A contract test company runs field trials for makers of low-power AI chips. Its clients want to see one chip look, listen, decide and keep a machine upright, all at once and outdoors. The company therefore needs an autonomous self-balancing bicycle. It carries no rider, runs on cycle paths and firm gravel, obeys spoken commands and steers round people. The company will build ten a year for its own crews.

A technician sets it off, catches it at the end and wheels it back by hand, braking by hand too. It must park without being held, but need not balance at a standstill.

The company supplies a 12 V laser scanner of 0.37 kg, about 130 mm long. Its 70 mm square foot has four M4 threads on a 40 mm square. The scanner must sweep the ground within 1 m ahead of the front tyre, and a camera must look level ahead. Each client supplies its chip, whose pin layout comes later. Tyres are the 26 inch ones in stock, with a 559 mm bead seat.

The workshop welds, mills, prints and turns. Suppliers nearby cast, mould, forge, extrude, cut sheet and gears, make circuit boards and sell bicycle parts.

| Target | Limit |
|---|---|
| Speed while balancing | 7 to 20 km/h |
| Drive, to suit path rules and chargers | 250 W, 36 V |
| Steady climb at 20 km/h | 8 % |
| Running time, flat gravel at 20 km/h | 1.5 h |
| Turning circle at 7 km/h | 5 m |
| Remote stop from 20 km/h | 15 m |
| Roots and kerb edges | 50 mm high, 300 N knock at the front axle |
| Mass | 30 kg |
| Length, width, height | 2,000 x 700 x 1,300 mm |
| Weather | rain, 0 to 35 °C |
| Cost, without scanner and chip | 12,000 euros each |

# The design

## What the path asks of wheel and fork

I size for 30 kg. At 20 km/h on an 8 % climb, the slope takes 24 N, gravel at 2 % takes 6 N and air about 9 N. That is 39 N at a radius of 330 mm: 12.9 N m and about 215 W.

For balance I ask for ±10° of steering at 2 Hz. With 0.32 kg m² about the steerer, motor rotor included (an estimate to be tested), that takes 0.1745 x 12.57² x 0.32 = 8.8 N m, at up to 126 deg/s.

A 5 m turning circle takes about 28° of fork angle. I allow ±50°, which leaves 22° for corrections.

## Staying up by steering

| Choice | Taken | Weighed against it | Why it loses |
|---|---|---|---|
| Balance | steer under the fall | reaction wheel | A 5° lean at 30 kg and 0.55 m needs 14 N m. A 3 kg ring of 120 mm radius at 3,000 rpm stores 13.6 N m s, so it is spent in a second |
| Steering drive | gear motor beside the head tube, 30:50 teeth | same motor straight on the steerer | its 136 mm of length would stand where the stem and bar go |
| Wheel drive | geared hub motor | direct hub motor | 14.7 N m from the same air gap needs 14.7/3.5 x 22 = 92 mm of stack and some 3.9 kg |
| Fork | bought, 80 mm travel | own rigid fork | passes every root on to frame and sensors |

The brief doesn't ask for balance at a standstill, which settles the first row. A 70° head angle and 42 mm of fork offset give 75 mm of trail.

## Where the load sits

A hardtail frame leaves its triangle free for the battery and power boards; the hub controller hangs under the down tube. The computer sits in a box over the rear wheel, where its satellite receiver sees the sky. The box ends inside the tyre's outline, so it adds no length. A 600 mm bar stays within the width limit, and a whip aerial on the box stays below the bar. The saddle is a handhold.

The down tube is 40 x 2. If it carried the 300 N knock alone, the moment would be 300 N x 0.498 m = 149 N m. Over a section modulus of 2,160 mm³ that is 69 MPa, against about 100 MPa at yield beside a weld.

The scanner points 40° above the horizon, so its sweep falls 50° below it. It meets the ground about 0.4 m ahead of the tyre.

## Two driven axes

| Axis | Needed | Available |
|---|---|---|
| Steering | 8.8 N m, 126 deg/s | 7 x 1.67 x 0.95 = 11 N m rated, 19.8 peak, 515 deg/s |
| Rear wheel | 12.9 N m, 161 rpm | 3.5 x 4.43 x 0.95 = 14.7 N m rated, 40 peak, 161 rpm |

**Steering.** A 12 mm plate carries the motor. It is clamped on a 43 mm seat of the head tube, with a 5 mm dowel against turning. At the peak the teeth carry 12.5/0.03 = 417 N. The 50-tooth gear is 7075, the pinion steel. The encoder reads the pinion, which turns only 167° over the whole range, so its reading stays absolute: 360/4,096/1.67 = 0.053° at the fork. Rubber rings meet 2° past the range.

**Hub.** A 21-tooth sun drives three 36-tooth planets and a 93-tooth ring in the shell. The carrier stands still and takes 9.5 x (1 + 4.43) = 52 N m at the peak. Two keys on its 14 mm seat see about 265 MPa; a single key would see twice that and yield. The shell turns on a 6001 and a 6903 bearing. There is no clutch, so the motor can also brake.

## Ten a year, without moulds

| Pieces | Material | Process |
|---|---|---|
| Frame and rack | 6061-T6 | tube sawn, notched, bent or turned; plate laser cut; TIG welded |
| Motor shell, cover, bell, stator hub, spacer | 6061-T6 | turned |
| Sun, rotor hub, carrier, planet pins | C45 | turned; sun hobbed |
| Motor axle | 42CrMo4 | turned, milled |
| Planets | acetal | turned, hobbed |
| Steering plate, lower clamp, scanner plate | 6061-T6 | laser cut, milled or drilled |
| Steerer gear; pinion | 7075-T6; C45 | turned, hobbed |
| Gear cover | PA12 | powder printed |
| Enclosure, box, cheeks, camera bracket | 5052-H32 | laser cut, bent where needed |
| Torque arms; box sides; bumpers; gaskets | 304; PC; NBR; foam | cut flat |
| Boards | FR4 | etched, soldered |

The cost aim rules out moulds and dies, and it keeps every bicycle interface standard. Fork, headset, rims, front hub, brakes, stem and bar are bought, as are both motors' active parts and the ring gear. Welded frames vary, so the three enclosure walls that lie on tubes have slots that let them shift 2 mm each way along the tube. Thin tube walls get rivet nuts, and thin sheet gets clinch nuts.

## Power, cables and rain

The 36 V, 10 Ah pack holds 360 Wh. Flat gravel takes about 80 W at the tyre, or 107 W at 75 % efficiency. With 40 W for logic and 30 W allowed for steering, that gives about 2 h. The pack's 25 A covers the hub's 15 A and the steering's 8 A.

Harnesses leave the triangle's roof through glands, and the lowest corner stays open as a drain. The box has foam gaskets. Its polycarbonate sides let the microphone's radio in. Hoses and the display cable have slack for full lock.

## Building and reaching it

1. Weld the frame and rack, finish the head tube's seats and coat them.
2. Clamp on the steering plate, then fit headset, motor, fork, gears and stem.
3. Build the hub motor on its axle, close the shell and lace the wheels.
4. Fit wheels, torque arms, brakes, rack and saddle.
5. Fit enclosure walls, battery and right panel with its boards, lead in the triangle's cables and close the left panel, then fit the box and its lid.

The left panel opens the triangle and the lid opens the computer; neither needs the bicycle taken apart.

## Verdict against the brief

| Target | Verdict |
|---|---|
| Balance, 7 to 20 km/h | to be tested; 161 rpm is 20 km/h |
| 250 W, 36 V | met by the motor's rating; 14.7 N m at 161 rpm is 248 W |
| 8 % climb | torque met by calculation, 14.7 against 12.9 N m; heat in the closed hub to be tested |
| 1.5 h | to be tested; about 2 h estimated |
| 5 m circle | steering range met, 28° of 50°; balance in the turn to be tested |
| Stop in 15 m | on the level to be tested; rated torque gives 45 N, so 10.4 m at 30 kg; missed down an 8 % slope, at 17 m, and if the motor fails |
| 50 mm edges, 300 N | down tube met against yield, 69 of 100 MPa; fatigue beside its weld still to be worked out; fork and ride to be tested |
| 30 kg | 26 kg estimated without side legs and spring brake; to be weighed with them |
| Size | met as drawn, 1,790 x 607 x 1,161 mm; width over the side legs still to be checked |
| Scanner sweep, level camera | camera met, its axis drawn level; sweep met up to about 50 mm of fork travel and missed beyond, where the tyre hides its middle; the scanner must sit about 10 mm further out along its axis to clear all 80 mm |
| Rain, 0 to 35 °C | to be tested |
| Stocked tyres | met, 559 mm rims |
| Parking, wheeling back | kickstand drawn, its foot 206 mm out for a lean of about 7°; its hold, and turning the bar against the geared motor, to be tested |
| Spoken commands, steering round people | microphone receiver, camera and scanner drawn; to be tested with each client's chip |
| Cost | not costed, which must be done before release; bought bicycle parts, flat and bent sheet, and the absence of moulds serve it |

What I accept, and what must change before release:

- Below 7 km/h it falls unless someone catches it. The kickstand is worked by foot. After a remote stop it could topple on a passer-by, and nothing prevents that: this need is missed. Two sprung side legs must drop as it slows or loses power, and latch up by hand for wheeling back; their reach, within the 700 mm of width, their mounts and their trigger have to be worked out and tested.
- A remote stop keeps the steering alive. As drawn, the red button on the box cuts it at once, which on the move throws the bicycle down. This must change: the button must ground the throttle and put the motor brake on at once, but cut the steering and both motors' supply only when the speed sensor has seen no mark for 1 s, or after 8 s. Down an 8 % slope, the brake's 45 N and the gravel's 6 N, less the slope's 24 N, stop 30 kg from 20 km/h in 6.2 s and 17 m, so the 15 m is missed there. It would take 49 N of brake, and whether the rear tyre holds that on gravel has to be tested. Until the supply goes, the drive stops only if the hub controller obeys, so the hub needs a relay of its own that opens if the bicycle doesn't slow. A dirty or dead speed sensor passes for a standstill, so the button would then still cut the steering on the move and the bicycle fall; the hub motor's Hall signals must confirm the standstill. If the computer fails, its watchdog cuts the steering at once and the bicycle falls; a reserve controller that steers while it brakes has to be worked out.
- Only the hub motor brakes by itself; the disc brakes need a hand. If the motor fails, nothing stops the bicycle, so the need for a second way to stop is missed. The rear disc needs a brake put on by a spring and held off by current, with a hand release for wheeling back and its force set by test; its actuator and its place beside the hand brake's caliper have to be worked out.
- The planets see about 40 MPa at the tooth root at peak torque (302 N over 20 mm), so the peak is for starting only; the throttle command must keep to that, and warm planets have to be tested at it.
- Gear play of 0.2 mm at 50 mm radius is 0.23° at the fork, which the encoder can't see; the balance has to be tested with it.
- Running into the steering stops at full speed overloads the gearbox; it and the pinion's key must then be checked. To spare them, the driver board, which has no such limit yet, must let the fork turn towards either end of its range only as fast as the rated 11 N m can stop it there: 198 deg/s at 10° from the end, by the estimated 0.32 kg m².
- The scanner's head cuts off the camera's view from about 15° below the horizon, and from about 12° once it sits 10 mm further out.
- The computer board can't be ordered until the client's pin layout arrives.

The side legs and the spring brake aren't yet in the model that follows. I hold back its release until both are in, with the other changes named above, and until all of them are tested; legs and brake must share the 4 kg left.

design.py (build123d, millimetres) builds the pieces and their assembly, and ends with product, the parts list, where each made piece names the folder of its shop programs. Its other words: bodies: what moves as one, the first standing still; joins: how the copies of a body hold; joints: a tree, each at 0 in the pose drawn; stops: copies that meet at the end of a range; couples: gears, screws, belts and cables; rolls: how it runs on the floor; springs: their two ends; cables: drawn only; order: each copy with the way it comes from, and how far; show: about six seconds of the product at work; along: threaded on before the wire is fixed; yearly: how many are made in a year; spec: the ratings, loads, sizes and flows of such a product; drives: what moves each axis; balances: it walks, flies, swims or balances. Part 1 of 5:

FILE: design.py
"""Riderless self-balancing bicycle: a steering motor keeps the balance, a geared hub motor sets the speed.

The rear axle is at x = 0, the front points to -x, and the brake discs are on the left side, -y.
"""
import functools
import math

from build123d import *


# ---- Threads and screws
PITCH = {3: 0.5, 4: 0.7, 5: 0.8, 6: 1.0, 8: 1.25}
CLEAR = {3: 3.4, 4: 4.5, 5: 5.5, 6: 6.6, 8: 9.0}
CAP_HEAD = {3: (5.5, 2.5), 4: (7, 3), 5: (8.5, 4), 6: (10, 5), 8: (13, 6)}  # ISO 4762: head, key
BUTTON_HEAD = {3: (5.7, 2), 4: (7.6, 2.5), 5: (9.5, 3)}  # ISO 7380: head, key
CLINCH = {4: (7.9, 5.4), 5: (8.7, 6.4)}  # body, hole
RIVET_NUT_HOLE, RIVET_NUT_HEAD = 7, 1
LEAD = 0.5  # lead-in chamfer
EDGE_BREAK = 0.3  # on cut edges of pieces that aren't tumbled
PRESS, HEAVY_PRESS, SEAT_FIT, SMALL_SEAT_FIT = 0.04, 0.08, 0.01, 0.006  # interference: small shafts, steel in aluminium, bearing rings, those to 10 bore (k5)
WARM_SEAT_FIT, PLASTIC_SEAT_FIT = 0.02, 0.2  # interference of outer rings that stay tight in the warm hub: in aluminium (N7), in acetal
SLIP_FIT, GLUE_GAP = 0.01, 0.02  # play under inner rings whose load stands still (g6), and for retaining compound
STRETCH = 0.97  # a rubber bore against what it grips
KEY_W, KEY_L, KEY_DEEP, KEYWAY_OVER = 5, 12, 3, 2.3  # DIN 6885

# ---- Main sizes
WHEEL_R = 330
WHEELBASE = 1130
HEAD_ANGLE = 70
FORK_OFFSET = 42
STEER_RANGE = 50
FORK_TRAVEL = 80
BRACKET_X, BRACKET_Z = -462, 296
SEAT_ANGLE = 72

# ---- Wheels, ETRTO 48-559
TYRE_W, TYRE_WALL, TREAD, TREAD_BLOCKS = 48, 2.2, 4.5, 48  # the tread is a row of shoulder blocks
BEAD_R, RIM_LIP, RIM_R, RIM_W, RIM_GAP = 279.5, 6, 270, 25, 20
NIPPLE_L, NIPPLE_SEAT = 12, 2.5
SPOKE_D, SPOKE_HOLE, SPOKE_BEND, FLANGE_T = 2, 2.5, 2, 3
FRONT_SPOKES, FRONT_CROSS, FRONT_HOLE_R, FRONT_FLANGE_Z = 32, 3, 30.5, 22  # spoke count and lacing
REAR_SPOKES, REAR_CROSS, REAR_HOLE_R, REAR_FLANGE_Z = 36, 1, 63.5, 24.5  # spoke count and lacing
FRONT_PHASE = 123
VALVE_ANGLE, VALVE_HOLE, VALVE_L, VALVE_CAP_D, VALVE_CAP_L = 175, 8.5, 22, 10, 11
REFLECTOR_R, REFLECTOR_L, REFLECTOR_W = 237, 114, 22
TAPE_W, TAPE_T = 15, 0.6  # rim tape over the nipple holes
MARKS, MARK_R, MARK_SIZE = 18, 280, (8, 30, 0.3)  # the speed sensor's reflecting marks on the rear rim

# ---- Brakes: 160 mm six-bolt discs, calipers on IS 2000 mounts
DISC_R, DISC_BAND, DISC_T, DISC_BORE, DISC_BOLT_R, DISC_INSET = 80, 16, 2, 34.2, 22, 15
DISC_WAVES, WAVE_R, WAVE_DEEP = 18, 16, 2.5
CALIPER_SPAN, CALIPER_EAR, CALIPER_EYE_R = 51, 9, 7
SHIM_D, SHIM_T = 12, 1  # five 0.2 shims under each ear; more or fewer centre the caliper on its disc
FRONT_MOUNT, REAR_MOUNT = (49.7, 87.3, 0), (39.9, 78.1, -10)  # IS 2000: both holes from the axle, and the first one's angle to the pads
FRONT_CALIPER_ANGLE, REAR_CALIPER_ANGLE, CALIPER_UNION = 15, 95, (116, 8, -7)

# ---- Frame; heights ending in _S run up the steering axis from the front axle
HEAD_D, HEAD_WALL, HEAD_BORE, HEAD_LOW_S, HEAD_TOP_S = 45, 6, 34, 480, 662  # bore for EC34 cups, at its nominal size
CLAMP_SEAT, CLAMP_DOWEL, CLAMP_DOWEL_L = 43, 5, 10  # turned seats and dowels that place the steering unit
DOWN_D, DOWN_WALL, DOWN_S = 40, 2, 545
TOP_D, TOP_WALL, TOP_S, TOP_AT = 32, 2, 630, 437
SEAT_D, SEAT_WALL, SEAT_L, SEAT_SLIT = 32, 2.5, 490, 40
SEAT_BORE, SEAT_REAMED = 27.25, 120  # reamed for a 27.2 post
SHELL_D, SHELL_WALL, SHELL_W = 45, 5, 68  # 68 mm bottom bracket shell
BRIDGE_D, BRIDGE_W, BRIDGE_AT, BRIDGE_OUT, BRIDGE_TAPPED = 25, 68, 412, 24, 12
CHAIN_STAY_D, SEAT_STAY_D, STAY_WALL, STAY_Y, STAY_LAP = 20, 18, 1.5, 21, 18
CHAIN_STAY_END, SEAT_STAY_END = (-95, -17), (-47, 85)  # from the rear axle
REAR_HALF, DROPOUT_T = 67.5, 8  # 135 mm over the locknuts
RACK_EYE, TORQUE_EYE, STAND_EYES = (38, 22), (-30, -6), [(-82, -20), (-64, -20)]  # kickstand: KSA 18
TORQUE_ARM_T = 4
BATTERY_BOSSES, CONTROLLER_BOSSES = (115, 371), (146, 274)  # up the down tube
SEAT_BOSSES, TOP_BOSSES, CLIP_BOSSES = (160, 288), (220, 476), (160, 392)

# ---- Threadless headset EC34, 1 1/8 inch
STEERER_D, STEERER_BORE, STEERER_SEAT, STEERER_TOP_S, STEERER_FLAT = 28.6, 25, 30, 753, 13.7
CUP_D, CUP_H, CUP_SPIGOT, CUP_SPIGOT_D = 47, 9, 10, HEAD_BORE + HEAVY_PRESS
HEADSET_OD, HEADSET_ID, HEADSET_B, HEADSET_CONE = 41, 30.15, 6.5, 1.2  # angular contact cartridges on 45 degree seats
RACE_T, RING_T, SHIELD_D = 3, 4, 46
EXTENDER_D, EXTENDER_SOCKET, STEM_S, STEM_H = 35, 42, 796, 40
STEM_PINCH_X, STEM_PINCH_Z = 21, (10, 30)
STEM_REACH, STEM_RISE, STEM_BOLT_Y, STEM_BOLT_Z = 80, 37, 15, 16.5
BAR_D, BAR_CLAMP_D, BAR_WALL, BAR_MIDDLE, BAR_ARM, BAR_SWEEP, BAR_BEND = 22.2, 25.4, 2, 60, 240, 6, 100  # 7/8 inch grips, 1 inch clamp
GRIP_D, GRIP_L, LEVER_AT, LEVER_DROOP, LEVER_PIVOT, LEVER_SWING = 31, 120, 108, 25, (40, 0, 6), 22

# ---- Suspension fork and front hub
LEG_T, LEG_Y = -20, 65  # spacing of the legs
CROWN_LOW_S, CROWN_ARCH_S, CROWN_SHOULDER_S, CROWN_BOSS, CROWN_MIDDLE, CROWN_LIP = 425, 430, 458, 19, 23, 2
STANCHION_D, STANCHION_BORE, STANCHION_L, STANCHION_THREAD = 27.95, 24, 288, 25  # M25 x 1
LEG_D, LEG_WAIST, LEG_TOE, LEG_COLLAR, LEG_BORE, LEG_LOW_S, LEG_TOP_S = 37.6, 35, 27, 39.6, 29, 22, 340
LOW_BUSH_D, TOP_BUSH_D, BUSH_L, LOW_BUSH_S, WIPER_D, WIPER_H = 31, 32, 20, 235, 35, 5
FOOT_S, FLOOR_S, ROD_END_S, ROD_TAPPED = 48, 74, 58, 13
ROD_D, ROD_HEAD, BUMPER_D, BUMPER_T, PLUG_L, PLUG_FLANGE = 10, 10, 22, 10, 12, 4
SPRING_D, SPRING_WIRE, SPRING_PRELOAD = 22, 3.2, 20
ARCH_LOW_S, ARCH_KNEE_S, ARCH_TOP_S, ARCH_FRONT, ARCH_BACK, ARCH_FOOT, FORK_BLEND = 240, 310, 370, -53, -41, -28, 3
FRONT_HALF, FORK_END_T = 50, 8  # 100 mm over the locknuts
FRONT_NUT_D, NUT_RECESS = 20, 2  # the nuts' flanges lie in recesses, whose lips keep the wheel in if they come loose (ISO 4210-2)
FRONT_AXLE_D, FRONT_AXLE_END, FRONT_FACE, FRONT_BARREL, LOCKNUT_D = 9, 68, 37, 26, 19  # M9 x 1

# ---- Hub motor, along the rear axle with +z on the disc side
HUB_MODULE, SUN_Z, PLANET_Z, RING_Z, HUB_BACKLASH = 1, 21, 36, 93, 0.08  # 4.43 to 1
PLANET_SHIFT = -0.15  # profile shift: the acetal grows over its pressed bearings and in the warm hub
SUN_KNURL, SUN_KNURL_PITCH = (-17, -12), 0.5  # straight knurl DIN 82 RAA on the sun's shank, behind a plain pilot
GEAR_LOW, GEAR_W, PLANET_BEARINGS_W = -39, 20, 14  # each planet runs on two 608 bearings
RING_OD, HUB_BORE, HUB_DRUM, HUB_RIM, HUB_RIM_LOW, HUB_FACE, HUB_END = 103, 104, 110, 120, 15, 30, -64
COVER_T, COVER_BOLT_R, COVER_BEARING_Z, HUB_BEARING_Z, SEAL_Z = 5, 56, 43, -61, 27
STATOR_D, STATOR_BORE, STACK_LOW, STACK_L, STATOR_TEETH, MAGNETS = 86, 46, -2, 22, 18, 20
MAGNET_ID, MAGNET_OD, YOKE_OD, BELL_OD, BELL_LOW, BELL_FLOOR = 87, 91, 97, 101, -13, 3.5
STATOR_TOOTH_W, MAGNET_GAP = 5.5, 3  # the stack is of insulated 0.35 sheets, and the magnets are N35SH
ROTOR_FLANGE_D, ROTOR_FLANGE_T, ROTOR_BOSS_D, ROTOR_BOLT_R, ROTOR_TOP, SUN_SHANK = 50, 4, 30, 20, 2, 18
STATOR_SEAT, STATOR_HUB_LOW, CARRIER_SEAT, CARRIER_R, CARRIER_T, CARRIER_TOP = 18, 4, 14, 36, 8, GEAR_LOW - 1
CARRIER_KEYS = (0, 180)  # two keys share the reaction of sun and ring
STATOR_KEY_W, STATOR_KEY_L, STATOR_KEY_DEEP, STATOR_KEY_OVER, STATOR_KEY_Z = 3, 10, 1.8, 1.4, 11  # DIN 6885; it puts the stack's three notches under the Hall board
AXLE_D, AXLE_FLATS, AXLE_END, CABLE_BORE, CABLE_WINDOW, WINDOW_W = 12, 10, 93, 6.5, (20.5, 42), 8  # M12 x 1.25, 10 flats
HALL_POSTS, HALL_POST_R, HALL_POST_L, HALL_IN, HALL_OUT, HALL_SPAN = (45, 135), 17, 8, 13, 47, 140
HALL_R, HALL_ANGLES, HALL_NOTCH_W, HALL_NOTCH_DEEP = STATOR_D / 2 - 1, (30, 90, 150), 4.2, 4  # the sensors sit between the tooth tips and face the magnets
HALL_BODY, HALL_LEG, HALL_LEG_PITCH = (1.52, 4, 3.15), 0.4, 1.27  # TO-92S
HALL_LEADS, BOARD_T = (16, 25), 1.6
HALL_TAPPED, HUB_TAPPED, DISC_TAPPED = 7, 9, 9.5

# ---- Steering unit
STEER_MODULE, GEAR_Z, PINION_Z, STEER_BACKLASH, STEER_FACE = 2, 50, 30, 0.1, 12
MOTOR_ANGLE = -38
GEAR_HUB_D, GEAR_HUB_H, GEAR_SET_Z, GEAR_PINCH_X, GEAR_PINCH_Z = 56, 39, 28, 19.5, (23, 33)
PINION_HUB_D, PINION_HUB_H, PINION_SET_Z, MAGNET_SEAT = 26, 11, -5, 10
STOP_R, STOP_PIN, STOP_PIN_L, STOP_RING_D, STOP_RING_T = 40, 10, 24, 30, 12  # a pin in the gear and two posts in the plate each carry a ring of NBR, 80 Shore A
STOP_OVER = 2  # ring meets ring this far past the range
PLATE_T, PLATE_R, PLATE_MOTOR_R, NOSE_L, NOSE_W, SLIT_W, PLATE_BOLT_T = 12, 60, 40, 100, 72, 3, 32
CLAMP_S, CLAMP_FRONT, CLAMP_BACK, CLAMP_BOLT_T, CLAMP_LUG = 483, -39, 29, -30, 11
GEARBOX_D, GEARBOX_L, CAN_D, CAN_L, MOTOR_BOSS, MOTOR_BOLT_R, MOTOR_SHAFT, MOTOR_SHAFT_L = 52, 65, 40, 71, 32, 21, 12, 33
GEAR_COVER_H, GEAR_COVER_WALL, GEAR_COVER_BOSS, ENCODER_D, ENCODER_H, ENCODER_BOLT_R = 31, 2.5, 5.5, 40, 15, 14
CLAMP_SLIT, PINCH_TAPPED, CHEEK_TAPPED, LENS_HOLE = 5, 14, 10, 15
SPOT_FACE_D, SPOT_FACE_DEEP = 10, 14  # a flat start for the pinch screw's drill in the plate's round rim, from its greatest width
CHEEK_T, NOSE_BOLTS, CLAMP_BOLTS, SCANNER_BOLTS = 2, (-90, -64), (-13, 16), (42, 66)
SCANNER_T, SCANNER_S, SCANNER_TILT, SCANNER_PLATE_T, SCANNER_PLATE = -115, 527, 20, 8, (-48, 75)
SCANNER_W, SCANNER_BASE, SCANNER_HEAD_D, SCANNER_L, SCANNER_HOLES = 70, 78, 66, 128, 40
CAMERA_T, CAMERA_FOOT, CAMERA_UP, CAMERA_EYE, CAMERA_W, CAMERA_HOLES, BRACKET_T = -97, 27, 33, 20, 40, 26, 2

# ---- Saddle and kickstand
RAIL_X, RAIL_Z, RAIL_Y, RAIL_D, POST_D, POST_LOW, SADDLE_BOLT_X = -236, 972, 22, 7, 27.2, 380, 15
SADDLE_ROWS = [(-130, 7, 30, 38), (-124, 15, 25, 47), (-105, 19, 21, 52), (-70, 23, 19, 52), (-30, 31, 17, 50),  # x, half width, bottom, top
               (10, 48, 16, 50), (50, 66, 18, 53), (85, 70, 25, 57), (110, 60, 33, 57), (122, 42, 39, 54), (126, 24, 43, 50)]
STAND_PIVOT, STAND_CANT, STAND_L, STAND_SWING = (-86, -58, 90), 25, 274, 90

# ---- Triangle enclosure
BAY_W, WALL_T, WALL_H, WALL_NUT_Z, PANEL_T = 86, 1.5, 20, 12.5, 2
PANEL = [(-770, 694, 8), (-462, 322, 8), (-436, 316, 8), (-314, 684, 12), (-335, 732, 12), (-690, 877, 30), (-745, 868, 20), (-770, 846, 8)]
LOWER_WALL, SEAT_WALL_SPAN, TOP_WALL_SPAN, FRONT_WALL_X, FRONT_WALL_SPAN = (48, 490), (76, 408), (149, 543), -768, (704, 838)
LOWER_WEB, SEAT_WEB, TOP_WEB, FRONT_WEB = (38, 502), (40, 418), (123, 563), (698, 848)  # the webs run past their flanges and close the corners
WEB_W, NECK_W, BEND_RELIEF = BAY_W - 0.4, BAY_W - 4 * WALL_T - 1, 2
FRAME_SLOT, PANEL_HOLE = CLEAR[5] + 4, 5.2  # walls and rack can be set 2 each way on the welded frame
LOWER_NUTS, SEAT_NUTS, TOP_NUTS, FRONT_NUTS = (90, 280, 470), (110, 385), (165, 520), (724, 824)
GROMMET_HOLE, GROMMET_Y, GLAND_HOLE = 16, 29, 12.2
BATTERY_L, BATTERY_W, BATTERY_H, BATTERY_FOOT_W, BATTERY_FOOT_T = 230, 72, 75, 60, 5
CONTROLLER_L, CONTROLLER_W, CONTROLLER_H, LUG_T = 110, 58, 36, 3
POWER_AT, POWER_SIZE, POWER_HOLES, POWER_POST = (265, 170), (100, 100), (90, 90), 8  # along and off the down tube
POWER_PLUGS = {"battery": (-38, -18), "controller": (38, -26), "driver": (38, -4), "charger": (-33, 40), "switch": (-20, 40), "logic": (-6, 40), "harness": (14, 40), "throttle": (33, 40)}
DRIVER_AT, DRIVER_SIZE, DRIVER_HOLES = (375, 160), (100, 80), (90, 70)
DRIVER_PLUGS = {"supply": (42, 0), "motor": (0, -27), "harness": (24, 33), "encoder": (-32, 33)}
LOGIC_SUPPLY_AT, LOGIC_SUPPLY = (272, 256), (46, 32, 18)
SWITCH_AT, SWITCH_HOLE, JACK_AT = (175, 140), (19.2, 12.9), (420, 55)  # in the right panel

# ---- Rack
RACK_Z, RACK_D, RACK_WALL, RACK_FRONT, RACK_BACK, RACK_BEND = 730, 12, 1.5, -112, 226, 36
STRUT_D, STRUT_LEAN, STRUT_LOW, STRUT_TOPS, STRUT_BEND, STRUT_TOE = 10, 10, 468, (-28, 90, 171), 30, 56
RACK_T, RACK_FOOT_T, RACK_FOOT_W, STRAP_W, STRAP_X, BOX_BOLT_Y = 4, 6, 20, 30, (-95, 165), 52
SENSOR_X, SENSOR_Z, SENSOR_SIZE, SENSOR_HOLES = 31, 594, (36, 46, 24), 34
SENSOR_EYE = math.sqrt(MARK_R ** 2 - SENSOR_X ** 2) + WHEEL_R - SENSOR_Z  # its windows look at the marks on the rim

# ---- Rack box
BOX_X, BOX_L, BOX_W, BOX_H, PAN_T, TRAY_H, LID_H, SIDE_T, END_T, END_FLANGE = 60, 350, 208, 172, 2, 38, 20, 2, 1.5, 22
GASKET_W, GASKET_T = 8, 4  # the walls' edges squeeze it to 2.5
BOX_SCREW_Z, BOX_SCREW_IN = (24, 159), 13.5
GLAND_Z, GLAND_Y, STOP_Z, START_Y = 88, (-60, -30, 0, 30, 60), 68, 60  # in the ends of the box
AERIAL_X, AERIAL_H, GNSS_X, GNSS_D = -88, 166, 125, 72
COMPUTER_X, COMPUTER_SIZE, COMPUTER_HOLES, COMPUTER_POST = 42, (180, 120), (170, 110), 30
COMPUTER_PLUGS = {"speed": (-80, -43), "power": (-80, -22), "steering": (-80, 8), "scanner": (-80, 38), "modem": (-62, 52), "camera": (-16, 50), "microphone": (-16, -50),
                  "attitude": (18, 52), "satellite": (66, 52), "stop": (68, 26), "start": (68, 38)}
AHRS_AT, AHRS = (42, 0), (56, 46, 22)
MICROPHONE_AT, MODEM_AT, RECEIVER = (-100, -36), (-100, 36), (56, 40, 18)
UNIT_HOLES, UNIT_TAPPED = 40, 8  # two M3 under each of these units


def sin(angle):
    return math.sin(math.radians(angle))


def cos(angle):
    return math.cos(math.radians(angle))


def polar(radius, angle, z=0):
    return Vector(radius * cos(angle), radius * sin(angle), z)


def facing(origin, z_dir, x_dir=None):
    return Plane(origin=origin, z_dir=z_dir, x_dir=x_dir).location


def point(place, x=0, y=0, z=0):
    return (place * Pos(x, y, z)).position


def way(place, x=0, y=0, z=1):
    return (point(place, x, y, z) - place.position).normalized()


def tube_frame(start, end, side):
    """X runs along the tube and Z points to that side of it."""
    run = (end - start).normalized()
    return facing(start, Vector(side) - run * run.dot(Vector(side)), run)


# ---- Frames of reference
FLIP = Rot(180, 0, 0)
SIDE = Rot(90, 0, 0)  # X and Y lie in the bicycle's plane, Z points to its left
RAKE = 90 - HEAD_ANGLE
HEAD = Location((-WHEELBASE + FORK_OFFSET * cos(RAKE), 0, WHEEL_R - FORK_OFFSET * sin(RAKE)), (0, RAKE, 0))
FRONT = HEAD * Pos(-FORK_OFFSET, 0, 0) * SIDE
FRONT_WHEEL = FRONT * Rot(0, 0, FRONT_PHASE)
REAR = Pos(0, 0, WHEEL_R) * SIDE
BRACKET = Vector(BRACKET_X, 0, BRACKET_Z)
SEAT = tube_frame(BRACKET, BRACKET + Vector(cos(SEAT_ANGLE), 0, sin(SEAT_ANGLE)), (-1, 0, 0))
DOWN = tube_frame(BRACKET, point(HEAD, z=DOWN_S), (1, 0, 0))
TOP = tube_frame(point(HEAD, z=TOP_S), point(SEAT, TOP_AT), (0, 0, -1))
BRIDGE = SEAT * Pos(BRIDGE_AT, 0, -BRIDGE_OUT) * SIDE
STAY_END_Z = REAR_HALF + DROPOUT_T / 2
CHAIN_STAY_LINES = [(BRACKET - Vector(0, s * STAY_Y, 0), point(REAR, *CHAIN_STAY_END, s * STAY_END_Z)) for s in (1, -1)]
SEAT_STAY_LINES = [(BRIDGE.position - Vector(0, s * STAY_Y, 0), point(REAR, *SEAT_STAY_END, s * STAY_END_Z)) for s in (1, -1)]
CHAIN_STAYS = [tube_frame(a, b, (0, b.Y, 0)) for a, b in CHAIN_STAY_LINES]
SEAT_STAYS = [tube_frame(a, b, (0, b.Y, 0)) for a, b in SEAT_STAY_LINES]
LEGS = [HEAD * Pos(LEG_T, y, 0) for y in (-LEG_Y, LEG_Y)]

CROWN_TOP_S = HEAD_LOW_S - CUP_H - RACE_T
STANCHION_S = CROWN_SHOULDER_S - CROWN_LIP - STANCHION_L
TOP_BUSH_S = LEG_TOP_S - WIPER_H - BUSH_L
ROD_HEAD_S = STANCHION_S + PLUG_L + BUMPER_T
SPRING_S = ROD_HEAD_S + ROD_HEAD
SPRING_L = CROWN_SHOULDER_S - PLUG_L - SPRING_S
GEAR_S = HEAD_TOP_S + CUP_H + RING_T
PLATE_S = HEAD_TOP_S - PLATE_T
STEER_CENTRES = STEER_MODULE * (GEAR_Z + PINION_Z) / 2
MOTOR_XY = polar(STEER_CENTRES, MOTOR_ANGLE)
MOTOR = HEAD * Pos(MOTOR_XY) * Pos(0, 0, PLATE_S) * Rot(0, 0, MOTOR_ANGLE)
GEAR = HEAD * Pos(0, 0, GEAR_S) * Rot(0, 0, MOTOR_ANGLE)
SHAFT = MOTOR * Rot(0, 0, 180 / PINION_Z)
PINION = SHAFT * Pos(0, 0, GEAR_S - PLATE_S)
ENCODER = MOTOR * Pos(0, 0, PLATE_T + GEAR_COVER_H)
COVER_BOSSES = [Vector(-PLATE_R - 1, 0)] + [polar(58, MOTOR_ANGLE) + polar(s * 36, MOTOR_ANGLE + 90) for s in (1, -1)]
SCANNER_ON_HEAD = facing((SCANNER_T, 0, SCANNER_S), (-cos(SCANNER_TILT), 0, sin(SCANNER_TILT)), (sin(SCANNER_TILT), 0, cos(SCANNER_TILT)))
SCANNER = HEAD * SCANNER_ON_HEAD
CAMERA_BRACKET = HEAD * Pos(CAMERA_T, 0, HEAD_TOP_S)
CAMERA_ON_BRACKET = facing((-CAMERA_EYE * sin(RAKE), 0, CAMERA_EYE * cos(RAKE)), (-cos(RAKE), 0, -sin(RAKE)), (0, 1, 0))
CAMERA = CAMERA_BRACKET * CAMERA_ON_BRACKET
CAMERA_FOOT_HOLES = [(CAMERA_FOOT - 8, y) for y in (-13, 13)]
EXTENDER_S = GEAR_S + GEAR_HUB_H
EXTENDER, STEM = HEAD * Pos(0, 0, EXTENDER_S), HEAD * Pos(0, 0, STEM_S)
BAR = STEM * Pos(-STEM_REACH, 0, STEM_RISE)
BAR_ENDS = [BAR * facing((0, s * BAR_MIDDLE, 0), (sin(BAR_SWEEP), s * cos(BAR_SWEEP), 0), (-cos(BAR_SWEEP), s * sin(BAR_SWEEP), 0)) * Rot(0, 0, -s * (LEVER_DROOP + RAKE)) for s in (-1, 1)]
LEVERS = [end * Pos(0, 0, LEVER_AT) for end in BAR_ENDS]
CALIPERS = [FRONT * Pos(0, 0, FRONT_HALF) * Rot(0, 0, FRONT_CALIPER_ANGLE), REAR * Pos(0, 0, REAR_HALF) * Rot(0, 0, REAR_CALIPER_ANGLE)]
SADDLE = Pos(RAIL_X, 0, RAIL_Z)
STAND_HINGE = facing(STAND_PIVOT, (0, -sin(STAND_CANT), -cos(STAND_CANT)), (1, 0, 0))

PLANET_R = HUB_MODULE * (SUN_Z + PLANET_Z) / 2
PLANETS = [REAR * Rot(0, 0, 120 * k) * Pos(PLANET_R, 0, 0) for k in range(3)]
PLANET_BEARING_Z = GEAR_LOW + (GEAR_W - PLANET_BEARINGS_W) / 2
STACK_TOP = STACK_LOW + STACK_L
CARRIER_LOW = HUB_BEARING_Z + 8
REAR_DISC_Z, FRONT_DISC_Z = REAR_HALF - DISC_INSET, FRONT_HALF - DISC_INSET
DROPOUT_OUT = REAR_HALF + DROPOUT_T
AXLE_KEYS = [(STATOR_SEAT, (STATOR_HUB_LOW + STACK_TOP) / 2, 0), *[(CARRIER_SEAT, (CARRIER_LOW + CARRIER_TOP) / 2, a) for a in CARRIER_KEYS]]  # seat, middle, angle
HALL_SEATS = [Rot(0, 0, a) * Pos(HALL_R, 0, STACK_TOP - HALL_NOTCH_DEEP) for a in HALL_ANGLES]
HALL_BOARD = REAR * Pos(0, 0, STACK_TOP + HALL_POST_L + BOARD_T) * Rot(0, 180, 0)

WALLS = [DOWN * Pos(0, 0, DOWN_D / 2 + RIVET_NUT_HEAD), SEAT * Pos(0, 0, SEAT_D / 2 + RIVET_NUT_HEAD), TOP * Pos(0, 0, TOP_D / 2 + RIVET_NUT_HEAD), facing((FRONT_WALL_X, 0, 0), (1, 0, 0), (0, 0, 1))]
LOWER_GROMMETS, FRONT_GROMMETS, TOP_GLANDS = [(100, GROMMET_Y)], [(760, 20), (790, 20)], [(500, 27), (526, 27)]


def on_panel(along, off):
    """A place on the inner face of the right panel."""
    return facing(point(DOWN, along, 0, off) + Vector(0, BAY_W / 2, 0), (0, -1, 0), way(DOWN, -1, 0, 0))


POWER, DRIVER, LOGIC_SUPPLY_PLACE = (on_panel(*at) for at in (POWER_AT, DRIVER_AT, LOGIC_SUPPLY_AT))
SWITCH, JACK = (on_panel(*at) * Pos(0, 0, -PANEL_T) * FLIP for at in (SWITCH_AT, JACK_AT))
BATTERY = WALLS[0] * Pos(sum(BATTERY_BOSSES) / 2, 0, WALL_T)
CONTROLLER = DOWN * Pos(sum(CONTROLLER_BOSSES) / 2, 0, -DOWN_D / 2 - RIVET_NUT_HEAD) * FLIP
CLIPS = [TOP * Pos(x, 0, -TOP_D / 2 - RIVET_NUT_HEAD) * FLIP for x in CLIP_BOSSES]

RACK_Y = DROPOUT_OUT - STRUT_D / 2
STRUT_L = (RACK_Z - STRUT_LOW) / cos(STRUT_LEAN)
STRUTS = [facing((x, s * RACK_Y, RACK_Z), (lean * cos(STRUT_LEAN), 0, sin(STRUT_LEAN)), (lean * sin(STRUT_LEAN), 0, -cos(STRUT_LEAN))) for s in (-1, 1) for x, lean in zip(STRUT_TOPS, (1, -1, -1))]
STRAP_Z = RACK_Z + RACK_D / 2
SENSOR = Pos(SENSOR_X, -DROPOUT_OUT, SENSOR_Z) * SIDE
BOX = Pos(BOX_X, 0, STRAP_Z + RACK_T)
BOX_INNER_L, BOX_INNER_W, BOX_WALL_LOW = BOX_L - 2 * PAN_T - 1, BOX_W - 2 * PAN_T - 2 * SIDE_T, 2 * PAN_T + 0.5
BOX_ENDS = [BOX * facing((s * BOX_INNER_L / 2, 0, 0), (-s, 0, 0), (0, 0, 1)) for s in (-1, 1)]
COMPUTER = BOX * Pos(COMPUTER_X, 0, PAN_T)
UNITS = [BOX * Pos(*at, PAN_T) for at in (AHRS_AT, MICROPHONE_AT, MODEM_AT)]
STOP_BUTTON, START_BUTTON = (BOX_ENDS[1] * Pos(STOP_Z, y, 0) * FLIP for y in (0, START_Y))
GASKETS = [BOX * Pos(0, 0, PAN_T), BOX * Pos(0, 0, BOX_H - PAN_T) * FLIP]


def grid(length, width):
    return [(x * length / 2, y * width / 2) for x in (-1, 1) for y in (-1, 1)]


def ring_of(place, radius, count, z, start=0):
    return [place * Pos(polar(radius, start + 360 * k / count, z)) for k in range(count)]


def caliper_holes(mount, angle=0):
    near, far, first = mount
    apart = math.degrees(math.acos((near ** 2 + far ** 2 - CALIPER_SPAN ** 2) / (2 * near * far)))
    return [polar(near, angle + first), polar(far, angle + first + apart)]


def flange_places(width, spots):
    """On the outer faces of both flanges of a channel, facing out; spots are (along, up)."""
    return [facing((x, s * width / 2, z), (0, s, 0)) for s in (-1, 1) for x, z in spots]


def lacing(count, cross, hole_r, flange_z):
    """For each spoke: its place in the flange, whether it lies outside the flange, and its nipple's place on the rim."""
    spokes = []
    for k in range(count):
        side, outside = (1, -1)[k % 2], k // 2 % 2 == 0
        hole = polar(hole_r, 360 * k / count, side * flange_z)
        rim = polar(RIM_R, 360 * (k + (2 if outside else -2) * cross) / count)
        place = facing(hole, (0, 0, side if outside else -side), (rim.X - hole.X, rim.Y - hole.Y, 0))
        spokes.append((place, outside, facing(rim, rim - point(place, z=FLANGE_T / 2 + SPOKE_BEND))))
    return spokes


FRONT_LACING = lacing(FRONT_SPOKES, FRONT_CROSS, FRONT_HOLE_R, FRONT_FLANGE_Z)
REAR_LACING = lacing(REAR_SPOKES, REAR_CROSS, REAR_HOLE_R, REAR_FLANGE_Z)

# ---- Where the fasteners sit; Z points out of the work
RIVET_NUTS = ([DOWN * Pos(x, 0, DOWN_D / 2) for x in BATTERY_BOSSES] + [DOWN * Pos(x, 0, -DOWN_D / 2) * FLIP for x in CONTROLLER_BOSSES]
              + [SEAT * Pos(x, 0, SEAT_D / 2) for x in SEAT_BOSSES] + [TOP * Pos(x, 0, TOP_D / 2) for x in TOP_BOSSES]
              + [TOP * Pos(x, 0, -TOP_D / 2) * FLIP for x in CLIP_BOSSES])
BATTERY_SCREWS = [p * Pos(0, 0, RIVET_NUT_HEAD + WALL_T + BATTERY_FOOT_T) for p in RIVET_NUTS[:2]]
CONTROLLER_SCREWS = [p * Pos(0, 0, RIVET_NUT_HEAD + LUG_T) for p in RIVET_NUTS[2:4]]
WALL_SCREWS = [p * Pos(0, 0, RIVET_NUT_HEAD + WALL_T) for p in RIVET_NUTS[4:8]]
CLIP_SCREWS = [p * Pos(0, 0, 1.6) for p in CLIPS]
WALL_HOLES = [[wall * p for p in flange_places(BAY_W, [(x, WALL_NUT_Z) for x in nuts])] for wall, nuts in zip(WALLS, (LOWER_NUTS, SEAT_NUTS, TOP_NUTS, FRONT_NUTS))]
WALL_NUTS = [[p * Pos(0, 0, -WALL_T) * FLIP for p in holes] for holes in WALL_HOLES]
LEFT_PANEL_SCREWS, RIGHT_PANEL_SCREWS = ([p * Pos(0, 0, PANEL_T) for holes in WALL_HOLES for p in holes if p.position.Y * s > 0] for s in (-1, 1))
GROMMETS = [wall * Pos(x, y, WALL_T) for wall, spots in ((WALLS[0], LOWER_GROMMETS), (WALLS[3], FRONT_GROMMETS)) for x, y in spots]
WALL_GLANDS = [WALLS[2] * Pos(x, y) * FLIP for x, y in TOP_GLANDS]
WALL_GLAND_NUTS = [WALLS[2] * Pos(x, y, WALL_T) for x, y in TOP_GLANDS]
POWER_POSTS = [place * Pos(x, y) for place, holes in ((POWER, POWER_HOLES), (DRIVER, DRIVER_HOLES)) for x, y in grid(*holes)]
SUPPLY_FEET = [LOGIC_SUPPLY_PLACE * Pos(s * (LOGIC_SUPPLY[0] / 2 - 8), 0) for s in (-1, 1)]
BACK_SCREWS = [p * Pos(0, 0, -PANEL_T) * FLIP for p in POWER_POSTS + SUPPLY_FEET]
POWER_SCREWS = [p * Pos(0, 0, POWER_POST + BOARD_T) for p in POWER_POSTS]
FRONT_DISC_SCREWS = ring_of(FRONT_WHEEL, DISC_BOLT_R, 6, FRONT_DISC_Z + DISC_T)
REAR_DISC_SCREWS = ring_of(REAR, DISC_BOLT_R, 6, REAR_DISC_Z + DISC_T)
HUB_SCREWS = ring_of(REAR, COVER_BOLT_R, 6, HUB_FACE + COVER_T, 30)
ROTOR_SCREWS = ring_of(REAR, ROTOR_BOLT_R, 3, BELL_LOW + BELL_FLOOR, 60)
HALL_STANDOFFS = [REAR * Pos(polar(HALL_POST_R, a, STACK_TOP)) for a in HALL_POSTS]
HALL_SCREWS = [p * Pos(0, 0, HALL_POST_L + BOARD_T) for p in HALL_STANDOFFS]
FRONT_CALIPER_SCREWS = [FRONT * Pos(p.X, p.Y, FRONT_HALF + FORK_END_T) for p in caliper_holes(FRONT_MOUNT, FRONT_CALIPER_ANGLE)]
REAR_CALIPER_SCREWS = [REAR * Pos(p.X, p.Y, DROPOUT_OUT) for p in caliper_holes(REAR_MOUNT, REAR_CALIPER_ANGLE)]
SHIMS = [p * Pos(0, 0, -t - SHIM_T) for screws, t in ((FRONT_CALIPER_SCREWS, FORK_END_T), (REAR_CALIPER_SCREWS, DROPOUT_T)) for p in screws]
SPEED_MARKS = [REAR * Rot(0, 0, 360 * k / MARKS) * Pos(MARK_R, 0, RIM_W / 2) for k in range(MARKS)]
BOTH_SIDES = [Pos(), FLIP]
FRONT_NUT_PLACES = [FRONT * side * Pos(0, 0, FRONT_HALF + FORK_END_T - NUT_RECESS) for side in BOTH_SIDES]
REAR_NUT_PLACES = [REAR * side * Pos(0, 0, DROPOUT_OUT + TORQUE_ARM_T) for side in BOTH_SIDES]
TORQUE_SCREWS = [REAR * Pos(*TORQUE_EYE) * side * Pos(0, 0, DROPOUT_OUT + TORQUE_ARM_T) for side in BOTH_SIDES]
RACK_SCREWS = [REAR * Pos(*RACK_EYE) * side * Pos(0, 0, DROPOUT_OUT + RACK_FOOT_T) for side in BOTH_SIDES] + [BRIDGE * side * Pos(0, 0, BRIDGE_W / 2 + RACK_T) for side in BOTH_SIDES]
STAND_SCREWS = [REAR * Pos(x, y, DROPOUT_OUT + 8) for x, y in STAND_EYES]
FOOT_SCREWS = [leg * Pos(0, 0, FOOT_S) * FLIP for leg in LEGS]
MOTOR_SCREWS = ring_of(MOTOR, MOTOR_BOLT_R, 4, PLATE_T, 45)
PINCH_SCREWS = [HEAD * facing((t, CLAMP_LUG, s + PLATE_T / 2), (0, 1, 0)) for t, s in ((PLATE_BOLT_T, PLATE_S), (CLAMP_BOLT_T, CLAMP_S))]
DOWEL_FOOT = HEAD_BORE / 2 + 0.2
CLAMP_DOWELS = [facing((0, DOWEL_FOOT, s + PLATE_T / 2), (0, 1, 0)) for s in (PLATE_S, CLAMP_S)]
GEAR_PINCH_SCREWS = [GEAR * facing((GEAR_PINCH_X, CLAMP_LUG, z), (0, 1, 0)) for z in GEAR_PINCH_Z]
GEAR_SET_SCREW = GEAR * facing((-STEERER_FLAT - 12, 0, GEAR_SET_Z), (-1, 0, 0))
PINION_SET_SCREW = PINION * facing((0, MOTOR_SHAFT / 2 + 6, PINION_SET_Z), (0, 1, 0))
STOP_ANGLE = STEER_RANGE + STOP_OVER + 2 * math.degrees(math.asin(STOP_RING_D / 2 / STOP_R))
STOP_SPOTS = [polar(STOP_R, 180 + s * STOP_ANGLE) for s in (-1, 1)]
STOP_POSTS = [HEAD * Pos(p.X, p.Y, PLATE_S) for p in STOP_SPOTS]
COVER_SCREWS = [HEAD * Pos(p.X, p.Y, HEAD_TOP_S + GEAR_COVER_H) for p in COVER_BOSSES]
ENCODER_SCREWS = [p * FLIP for p in ring_of(ENCODER, ENCODER_BOLT_R, 3, -GEAR_COVER_WALL)]
CHEEK_HOLES = ([(t, PLATE_S + PLATE_T / 2) for t in NOSE_BOLTS] + [(t, CLAMP_S + PLATE_T / 2) for t in CLAMP_BOLTS]
               + [(p.X, p.Z) for p in (point(SCANNER_ON_HEAD, x, 0, -SCANNER_PLATE_T / 2) for x in SCANNER_BOLTS)])
CHEEK_SCREWS = [HEAD * p for p in flange_places(NOSE_W + 2 * CHEEK_T, CHEEK_HOLES)]
SCANNER_SCREWS = [SCANNER * Pos(x, y, -SCANNER_PLATE_T) * FLIP for x, y in grid(SCANNER_HOLES, SCANNER_HOLES)]
BRACKET_SCREWS = [CAMERA_BRACKET * Pos(x, y, BRACKET_T) for x, y in CAMERA_FOOT_HOLES]
CAMERA_SCREWS = [CAMERA * Pos(s * CAMERA_HOLES / 2, 0) for s in (-1, 1)]
STEM_PINCH = [facing((STEM_PINCH_X, 9, z), (0, 1, 0)) for z in STEM_PINCH_Z]
STEM_SCREWS = [clamp * p for clamp in (STEM, EXTENDER) for p in STEM_PINCH]
FACE_SCREWS = [BAR * facing((-9, y, z), (-1, 0, 0)) for y, z in grid(2 * STEM_BOLT_Y, 2 * STEM_BOLT_Z)]
COLLAR = SEAT * Pos(SEAT_L - 15, 0, 0) * Rot(0, 90, 0)
COLLAR_SCREW = COLLAR * facing((22, 9, 7.5), (0, 1, 0))
SADDLE_SCREW = SADDLE * Pos(SADDLE_BOLT_X, 0, -12) * FLIP
SENSOR_SCREWS = [SENSOR * Pos(0, s * SENSOR_HOLES / 2, BRACKET_T) for s in (-1, 1)]
BOX_BOLT_SPOTS = [(x - BOX_X, s * BOX_BOLT_Y) for x in STRAP_X for s in (-1, 1)]
BOX_BOLTS = [BOX * Pos(x, y, PAN_T) for x, y in BOX_BOLT_SPOTS]
STRAP_NUTS = [BOX * Pos(x, y, -RACK_T) * FLIP for x, y in BOX_BOLT_SPOTS]
END_HOLES = flange_places(BOX_INNER_W, [(z, BOX_SCREW_IN) for z in BOX_SCREW_Z])
END_NUTS = [[end * p * Pos(0, 0, -END_T) * FLIP for p in END_HOLES] for end in BOX_ENDS]
BOX_SCREW_X = BOX_INNER_L / 2 - BOX_SCREW_IN
TRAY_SCREWS, LID_SCREWS = ([BOX * p for p in flange_places(BOX_W, [(-BOX_SCREW_X, z), (BOX_SCREW_X, z)])] for z in BOX_SCREW_Z)
GLANDS = [BOX_ENDS[0] * Pos(GLAND_Z, y, 0) * FLIP for y in GLAND_Y]
GLAND_NUTS = [BOX_ENDS[0] * Pos(GLAND_Z, y, END_T) for y in GLAND_Y]
COMPUTER_SPOTS = grid(*COMPUTER_HOLES) + [(0, s * COMPUTER_HOLES[1] / 2) for s in (-1, 1)]
COMPUTER_POSTS = [COMPUTER * Pos(x, y) for x, y in COMPUTER_SPOTS]
FLOOR_SCREWS = [p * Pos(0, 0, -PAN_T) * FLIP for p in COMPUTER_POSTS + [unit * Pos(s * UNIT_HOLES / 2, 0) for unit in UNITS for s in (-1, 1)]]
COMPUTER_SCREWS = [p * Pos(0, 0, COMPUTER_POST + BOARD_T) for p in COMPUTER_POSTS]
AERIAL, GNSS = BOX * Pos(AERIAL_X, 0, BOX_H), BOX * Pos(GNSS_X, 0, BOX_H)


# ---- Shapes that several pieces share
UP = (Align.CENTER, Align.CENTER, Align.MIN)
HANGING = (Align.CENTER, Align.CENTER, Align.MAX)


def chamfered(profile):
    """The corners of a profile; a third number at a corner is its chamfer."""
    corners = []
    for k, (r, z, *edge) in enumerate(profile):
        here = Vector(r, z)
        for other in (profile[k - 1], profile[(k + 1) % len(profile)]) if edge else ():
            corner = here + (Vector(*other[:2]) - here).normalized() * edge[0]
            corners.append((corner.X, corner.Y))
        if not edge:
            corners.append((r, z))
    return corners


def half_section(profile):
    """The sketch that a turned piece is revolved from: (radius, height) corners."""
    with BuildSketch(Plane.XZ) as sketch:
        with BuildLine():
            Polyline(chamfered(profile), close=True)
        make_face()
    return sketch.sketch


def outline(corners, plane=Plane.XY):
    """A flat outline; a third number at a corner is its radius."""
    with BuildSketch(plane) as sketch:
        with BuildLine():
            Polyline([c[:2] for c in corners], close=True)
        make_face()
        for x, y, *radius in corners:
            if radius:
                fillet(sketch.vertices().sort_by_distance((x, y, 0))[0], radius[0])
    return sketch.sketch


def belt(first, first_r, second, second_r):
    """Two circles and the tangents between them."""
    first, second = Vector(first), Vector(second)
    run = second - first
    heading, spread = math.degrees(math.atan2(run.Y, run.X)), math.degrees(math.acos((first_r - second_r) / run.length))
    a, d = (first + polar(first_r, heading + s * spread) for s in (1, -1))
    b, c = (second + polar(second_r, heading + s * spread) for s in (1, -1))
    with BuildSketch() as sketch:
        with BuildLine():
            ThreePointArc(a, first - polar(first_r, heading), d)
            Line(d, c)
            ThreePointArc(c, second + polar(second_r, heading), b)
            Line(b, a)
        make_face()
    return sketch.sketch


def teeth(module, count, backlash, addendum=1.0, dedendum=1.25, plane=Plane.XY, shift=0):
    """A 20 degree involute wheel with a tooth on X."""
    pitch_r = module * count / 2
    base, tip, root = pitch_r * cos(20), pitch_r + (addendum + shift) * module, pitch_r - (dedendum - shift) * module
    low = max(base, root + 0.25 * module)
    thickness = (math.pi / 2 + 2 * shift * math.tan(math.radians(20))) * module - backlash

    def half(r):
        angle = math.acos(min(base / r, 1))
        return math.degrees(thickness / (2 * pitch_r) + math.tan(math.radians(20)) - math.radians(20) - math.tan(angle) + angle)

    step, foot = 360 / count, half(low) + math.degrees(0.2 * module / root)
    edges = []
    for k in range(count):
        a = k * step
        for s in (-1, 1):
            edges.append(Edge.make_line(polar(root, a + s * foot), polar(low, a + s * half(low))))
            edges.append(Edge.make_three_point_arc(*(polar(r, a + s * half(r)) for r in (low, (low + tip) / 2, tip))))
        edges.append(Edge.make_three_point_arc(polar(tip, a - half(tip)), polar(tip, a), polar(tip, a + half(tip))))
        edges.append(Edge.make_line(polar(root, a + foot), polar(root, a + step - foot)))
    face = Face(Wire(edges))
    return plane * (face if face.normal_at().Z > 0 else -face)


def tapped(d, depth):
    """A blind tapped hole at each current location, drilled three pitches deeper."""
    core, drilled = (d - PITCH[d]) / 2, depth + 3 * PITCH[d]
    with BuildPart() as hole:
        revolve(half_section([(0, 0), (d / 2, 0), (d / 2, -depth), (core, -depth), (core, -drilled), (0, -drilled - 0.6 * core)]), Axis.Z)
    add(hole.part, mode=Mode.SUBTRACT)


def bored(d, depth):
    """A plain hole down from each current location."""
    Cylinder(d / 2, depth, align=HANGING, mode=Mode.SUBTRACT)


def rod(start, end, d):
    start, end = Vector(start), Vector(end)
    return Solid.make_cylinder(d / 2, (end - start).length, Plane(start, z_dir=end - start))


def tube_section(d, wall, plane=Plane.YZ):
    with BuildSketch(plane) as sketch:
        Circle(d / 2)
        Circle(d / 2 - wall, mode=Mode.SUBTRACT)
    return sketch.sketch


def bent_tube(path, radius, d, wall):
    with BuildPart() as tube:
        with BuildLine() as line:
            FilletPolyline(path, radius=radius)
        sweep(tube_section(d, wall, Plane(path[0], z_dir=Vector(path[1]) - Vector(path[0]))), line.wire())
    return tube.part


def cope_frame(tube, centre, axis, toward):
    """In the tube's own coordinates: Z is the axis of the tube that it meets, X points along the tube's body."""
    back = tube.inverse()
    local = point(back * Pos(centre))
    axis = (point(back * Pos(Vector(centre) + Vector(axis))) - local).normalized()
    return facing(local, axis, Vector(toward, 0, 0) - axis * (axis.X * toward))


def ear(d, meets):
    """How far from the other tube's axis a coped end is sawn off, which leaves its ears blunt."""
    return round(math.sqrt(meets**2 - d**2) / 2 + 1.5, 1)


def cope(frame, d, meets):
    """Cuts the end of a tube to lie on another one."""
    with Locations(frame):
        Cylinder(meets / 2, 6 * meets, mode=Mode.SUBTRACT)
        with Locations((ear(d, meets), 0, 0)):
            Box(2 * meets, 2 * meets, 6 * meets, align=(Align.MAX, Align.CENTER, Align.CENTER), mode=Mode.SUBTRACT)


def channel_section(width, height, t, plane):
    """A bent U with inside radii of one thickness."""
    w = width / 2
    return outline([(-w, height), (-w, 0, 2 * t), (w, 0, 2 * t), (w, height), (w - t, height), (w - t, t, t), (t - w, t, t), (t - w, height)], plane)


def keyway(bore, low, length, width=KEY_W, over=KEYWAY_OVER):
    with Locations((0, 0, low)):
        Box(bore / 2 + over, width, length, align=(Align.MIN, Align.CENTER, Align.MIN), mode=Mode.SUBTRACT)


def journal(bore):
    """The radius of a shaft under a pressed inner ring."""
    return (bore + (SEAT_FIT if bore > 10 else SMALL_SEAT_FIT)) / 2


def sleeve(outer, bore, length, edge=0.3):
    return [(bore / 2, 0, edge), (outer / 2, 0, edge), (outer / 2, length, edge), (bore / 2, length, edge)]


def hexagon(flats, low, height, mode=Mode.ADD):
    with BuildSketch(Plane.XY.offset(low)) as sketch:
        RegularPolygon(flats / 2, 6, major_radius=False)
    extrude(sketch.sketch, height, mode=mode)


def spoke_holes(spokes):
    with Locations([place * Pos(0, 0, FLANGE_T / 2) for place, _, _ in spokes]):
        bored(SPOKE_HOLE, FLANGE_T)


# ---- Frame: 6061 tubes, TIG welded; the seams have no beads
LATERAL, HEAD_AXIS, SEAT_AXIS = Vector(0, 1, 0), way(HEAD), way(SEAT, 1, 0, 0)
DOWN_L = (point(HEAD, z=DOWN_S) - BRACKET).length
TOP_L = (point(SEAT, TOP_AT) - TOP.position).length
DOWN_COPES = [(cope_frame(DOWN, BRACKET, LATERAL, 1), SHELL_D), (cope_frame(DOWN, point(HEAD, z=DOWN_S), HEAD_AXIS, -1), HEAD_D)]
TOP_COPES = [(cope_frame(TOP, TOP.position, HEAD_AXIS, 1), HEAD_D), (cope_frame(TOP, point(SEAT, TOP_AT), SEAT_AXIS, -1), SEAT_D)]
SEAT_COPES = [(cope_frame(SEAT, BRACKET, LATERAL, 1), SHELL_D), (cope_frame(SEAT, BRACKET, way(DOWN, 1, 0, 0), 1), DOWN_D)]
CHAIN_STAY_COPE = (cope_frame(CHAIN_STAYS[0], CHAIN_STAYS[0].position, -LATERAL, 1), SHELL_D)
SEAT_STAY_COPE = (cope_frame(SEAT_STAYS[0], SEAT_STAYS[0].position, -LATERAL, 1), BRIDGE_D)
CHAIN_STAY_L, SEAT_STAY_L = ((b - a).length for a, b in (CHAIN_STAY_LINES[0], SEAT_STAY_LINES[0]))

HEAD_TUBE_L, HEAD_SEAT = HEAD_TOP_S - HEAD_LOW_S, CUP_SPIGOT + 2
LOW_SHOULDER, TOP_SHOULDER = CLAMP_S + PLATE_T - HEAD_LOW_S, PLATE_S - HEAD_LOW_S  # the lower clamp and the steering plate stop here

HEAD_TUBE = [(HEAD_BORE / 2, 0, LEAD), (CLAMP_SEAT / 2, 0, LEAD), (CLAMP_SEAT / 2, LOW_SHOULDER), (HEAD_D / 2, LOW_SHOULDER), (HEAD_D / 2, TOP_SHOULDER), (CLAMP_SEAT / 2, TOP_SHOULDER),
             (CLAMP_SEAT / 2, HEAD_TUBE_L, LEAD), (HEAD_BORE / 2, HEAD_TUBE_L, LEAD), (HEAD_BORE / 2, HEAD_TUBE_L - HEAD_SEAT),
             (HEAD_D / 2 - HEAD_WALL, HEAD_TUBE_L - HEAD_SEAT), (HEAD_D / 2 - HEAD_WALL, HEAD_SEAT), (HEAD_BORE / 2, HEAD_SEAT)]
DOWEL_HOLES = [Pos(0, CLAMP_SEAT / 2 - DOWEL_FOOT, -HEAD_LOW_S) * p for p in CLAMP_DOWELS]
SHELL = [(SHELL_D / 2 - SHELL_WALL, 0, LEAD), (SHELL_D / 2, 0), (SHELL_D / 2, SHELL_W), (SHELL_D / 2 - SHELL_WALL, SHELL_W, LEAD)]


def make_head_tube():
    with BuildPart() as tube:
        revolve(half_section(HEAD_TUBE), Axis.Z)
        with Locations(DOWEL_HOLES):
            bored(CLAMP_DOWEL - PRESS / 2, HEAD_WALL)
    return tube.part


def make_bracket_shell():
    with BuildPart() as shell:
        revolve(half_section(SHELL), Axis.Z)
    return shell.part


def make_down_tube():
    with BuildPart() as tube:
        extrude(tube_section(DOWN_D, DOWN_WALL), DOWN_L + DOWN_D / 2)
        for frame, meets in DOWN_COPES:
            cope(frame, DOWN_D, meets)
        with Locations([DOWN.inverse() * p for p in RIVET_NUTS[:4]]):
            bored(RIVET_NUT_HOLE, DOWN_D / 2)
    return tube.part


def make_top_tube():
    with BuildPart() as tube:
        extrude(tube_section(TOP_D, TOP_WALL), TOP_L)
        for frame, meets in TOP_COPES:
            cope(frame, TOP_D, meets)
        with Locations([TOP.inverse() * p for p in RIVET_NUTS[6:]]):
            bored(RIVET_NUT_HOLE, TOP_D / 2)
    return tube.part


def make_seat_tube():
    with BuildPart() as tube:
        extrude(tube_section(SEAT_D, SEAT_WALL), SEAT_L)
        cope(SEAT_COPES[0][0], SEAT_D, SHELL_D)
        with Locations(SEAT_COPES[1][0]):  # clears the down tube
            Cylinder(DOWN_D / 2, 4 * DOWN_D, mode=Mode.SUBTRACT)
        with Locations([SEAT.inverse() * p for p in RIVET_NUTS[4:6]]):
            bored(RIVET_NUT_HOLE, SEAT_D / 2)
        with Locations(facing((SEAT_L, 0, 0), (1, 0, 0))):
            bored(SEAT_BORE, SEAT_REAMED)
        with BuildSketch():  # the slit that lets the collar close the tube
            with Locations((SEAT_L, 0)):
                SlotOverall(2 * SEAT_SLIT, SLIT_W)
        extrude(amount=-SEAT_D, mode=Mode.SUBTRACT)
    return tube.part


def stay_slot(frame, length):
    """The plane on which the slot for the dropout is drawn: X runs along the slot, out of the tube."""
    return Plane(origin=(length, 0, 0), x_dir=way(frame, 1, 0, 0), z_dir=(0, 1, 0))


def stay(d, length, frame, meets):
    with BuildPart() as tube:
        extrude(tube_section(d, STAY_WALL), length)
        cope(frame, d, meets)
        with BuildSketch(stay_slot(frame, length)):
            SlotCenterToCenter(2 * STAY_LAP, DROPOUT_T)
        extrude(amount=d, both=True, mode=Mode.SUBTRACT)
    return tube.part


def make_chain_stay():
    return stay(CHAIN_STAY_D, CHAIN_STAY_L, *CHAIN_STAY_COPE)


def make_seat_stay():
    return stay(SEAT_STAY_D, SEAT_STAY_L, *SEAT_STAY_COPE)


BRIDGE_BAR = [(0, -BRIDGE_W / 2), (BRIDGE_D / 2, -BRIDGE_W / 2, LEAD), (BRIDGE_D / 2, BRIDGE_W / 2, LEAD), (0, BRIDGE_W / 2)]


def make_stay_bridge():
    with BuildPart() as bridge:
        revolve(half_section(BRIDGE_BAR), Axis.Z)
        with Locations((0, BRIDGE_OUT, 0)):  # saddle for the seat tube
            Cylinder(SEAT_D / 2, 2 * BRIDGE_D, rotation=(0, 90, 0), mode=Mode.SUBTRACT)
        with Locations([side * Pos(0, 0, BRIDGE_W / 2) for side in BOTH_SIDES]):
            tapped(5, BRIDGE_TAPPED)
    return bridge.part


def tang(line, half):
    """The two corners of the dropout's tongue in a stay's slot."""
    start, end = (Vector(p.X, p.Z - WHEEL_R) for p in line)
    run = (end - start).normalized()
    tip, across = end - run * (STAY_LAP - 0.5), Vector(-run.Y, run.X)
    return [(p.X, p.Y, 2) for p in (tip + across * half, tip - across * half)]


def make_dropout():
    slot = AXLE_FLATS / 2 + 0.1
    corners = [(slot, -17, 2), (22, -17, 10), (49, 16, 10), (45, 36, 10), (28, 66, 10), (-12, 68, 15), *tang(SEAT_STAY_LINES[0], SEAT_STAY_D / 2 + 2),
               (-64, 76, 3), (-97, -3, 3), *tang(CHAIN_STAY_LINES[0], CHAIN_STAY_D / 2 + 2), (-58, -31, 10), (-24, -17, 10), (-slot, -17, 2), (-slot, 0), (slot, 0)]
    with BuildPart() as dropout:
        extrude(outline(corners), DROPOUT_T, dir=(0, 0, 1))
        with BuildSketch():  # the axle's round top seats here
            Circle(AXLE_D / 2 + 0.05)
            Rectangle(2 * slot, 2 * AXLE_D, mode=Mode.INTERSECT)
        extrude(amount=DROPOUT_T, mode=Mode.SUBTRACT)
        extrude(outline([(-87, -5, 4), (-44, -4, 4), (-26, 22, 6), (-54, 72, 4)]), DROPOUT_T, dir=(0, 0, 1), mode=Mode.SUBTRACT)  # window behind the brace
        with Locations(caliper_holes(REAR_MOUNT, REAR_CALIPER_ANGLE)):
            Hole(CLEAR[6] / 2)
        with Locations(RACK_EYE, TORQUE_EYE):
            Hole(5 / 2)
        with Locations(STAND_EYES):
            Hole(6 / 2)
    return dropout.part


def make_torque_arm():
    with BuildPart() as arm:
        extrude(belt((0, 0), 13, TORQUE_EYE, 8), TORQUE_ARM_T)
        with BuildSketch():
            Circle(AXLE_D / 2 + 0.1)
            Rectangle(AXLE_FLATS + 0.15, 2 * AXLE_D, mode=Mode.INTERSECT)
            with Locations(TORQUE_EYE):
                Circle(CLEAR[5] / 2)
        extrude(amount=TORQUE_ARM_T, mode=Mode.SUBTRACT)
    return arm.part


# ---- Geared hub motor
REAR_OUT, REAR_IN, REAR_FLANGE_R = REAR_FLANGE_Z + FLANGE_T / 2, REAR_FLANGE_Z - FLANGE_T / 2, REAR_HOLE_R + 4
GEAR_TOP = GEAR_LOW + GEAR_W
SHELL_SEAT_R, COVER_SEAT_R = ((d - WARM_SEAT_FIT) / 2 for d in (28, 30))  # for 6001 and 6903 bearings with C3 clearance
ROTOR_SEAT_R, PLANET_SEAT_R = (24 - SEAT_FIT) / 2, (22 - PLASTIC_SEAT_FIT) / 2  # for 6802 and 608 bearings
ROTOR_JOURNAL_R, COVER_JOURNAL_R = (15 - GLUE_GAP) / 2, (17 - SLIP_FIT) / 2  # rotor and cover slide on by hand, so no press works through their balls
RING_SEAT_R = (RING_OD - HEAVY_PRESS) / 2  # the ring comes knurled, and so holds in a warm shell
COVER_SHOULDER_Z = COVER_BEARING_Z + 7.2  # 0.2 clear of its bearing, which takes up the lengths of shell and axle
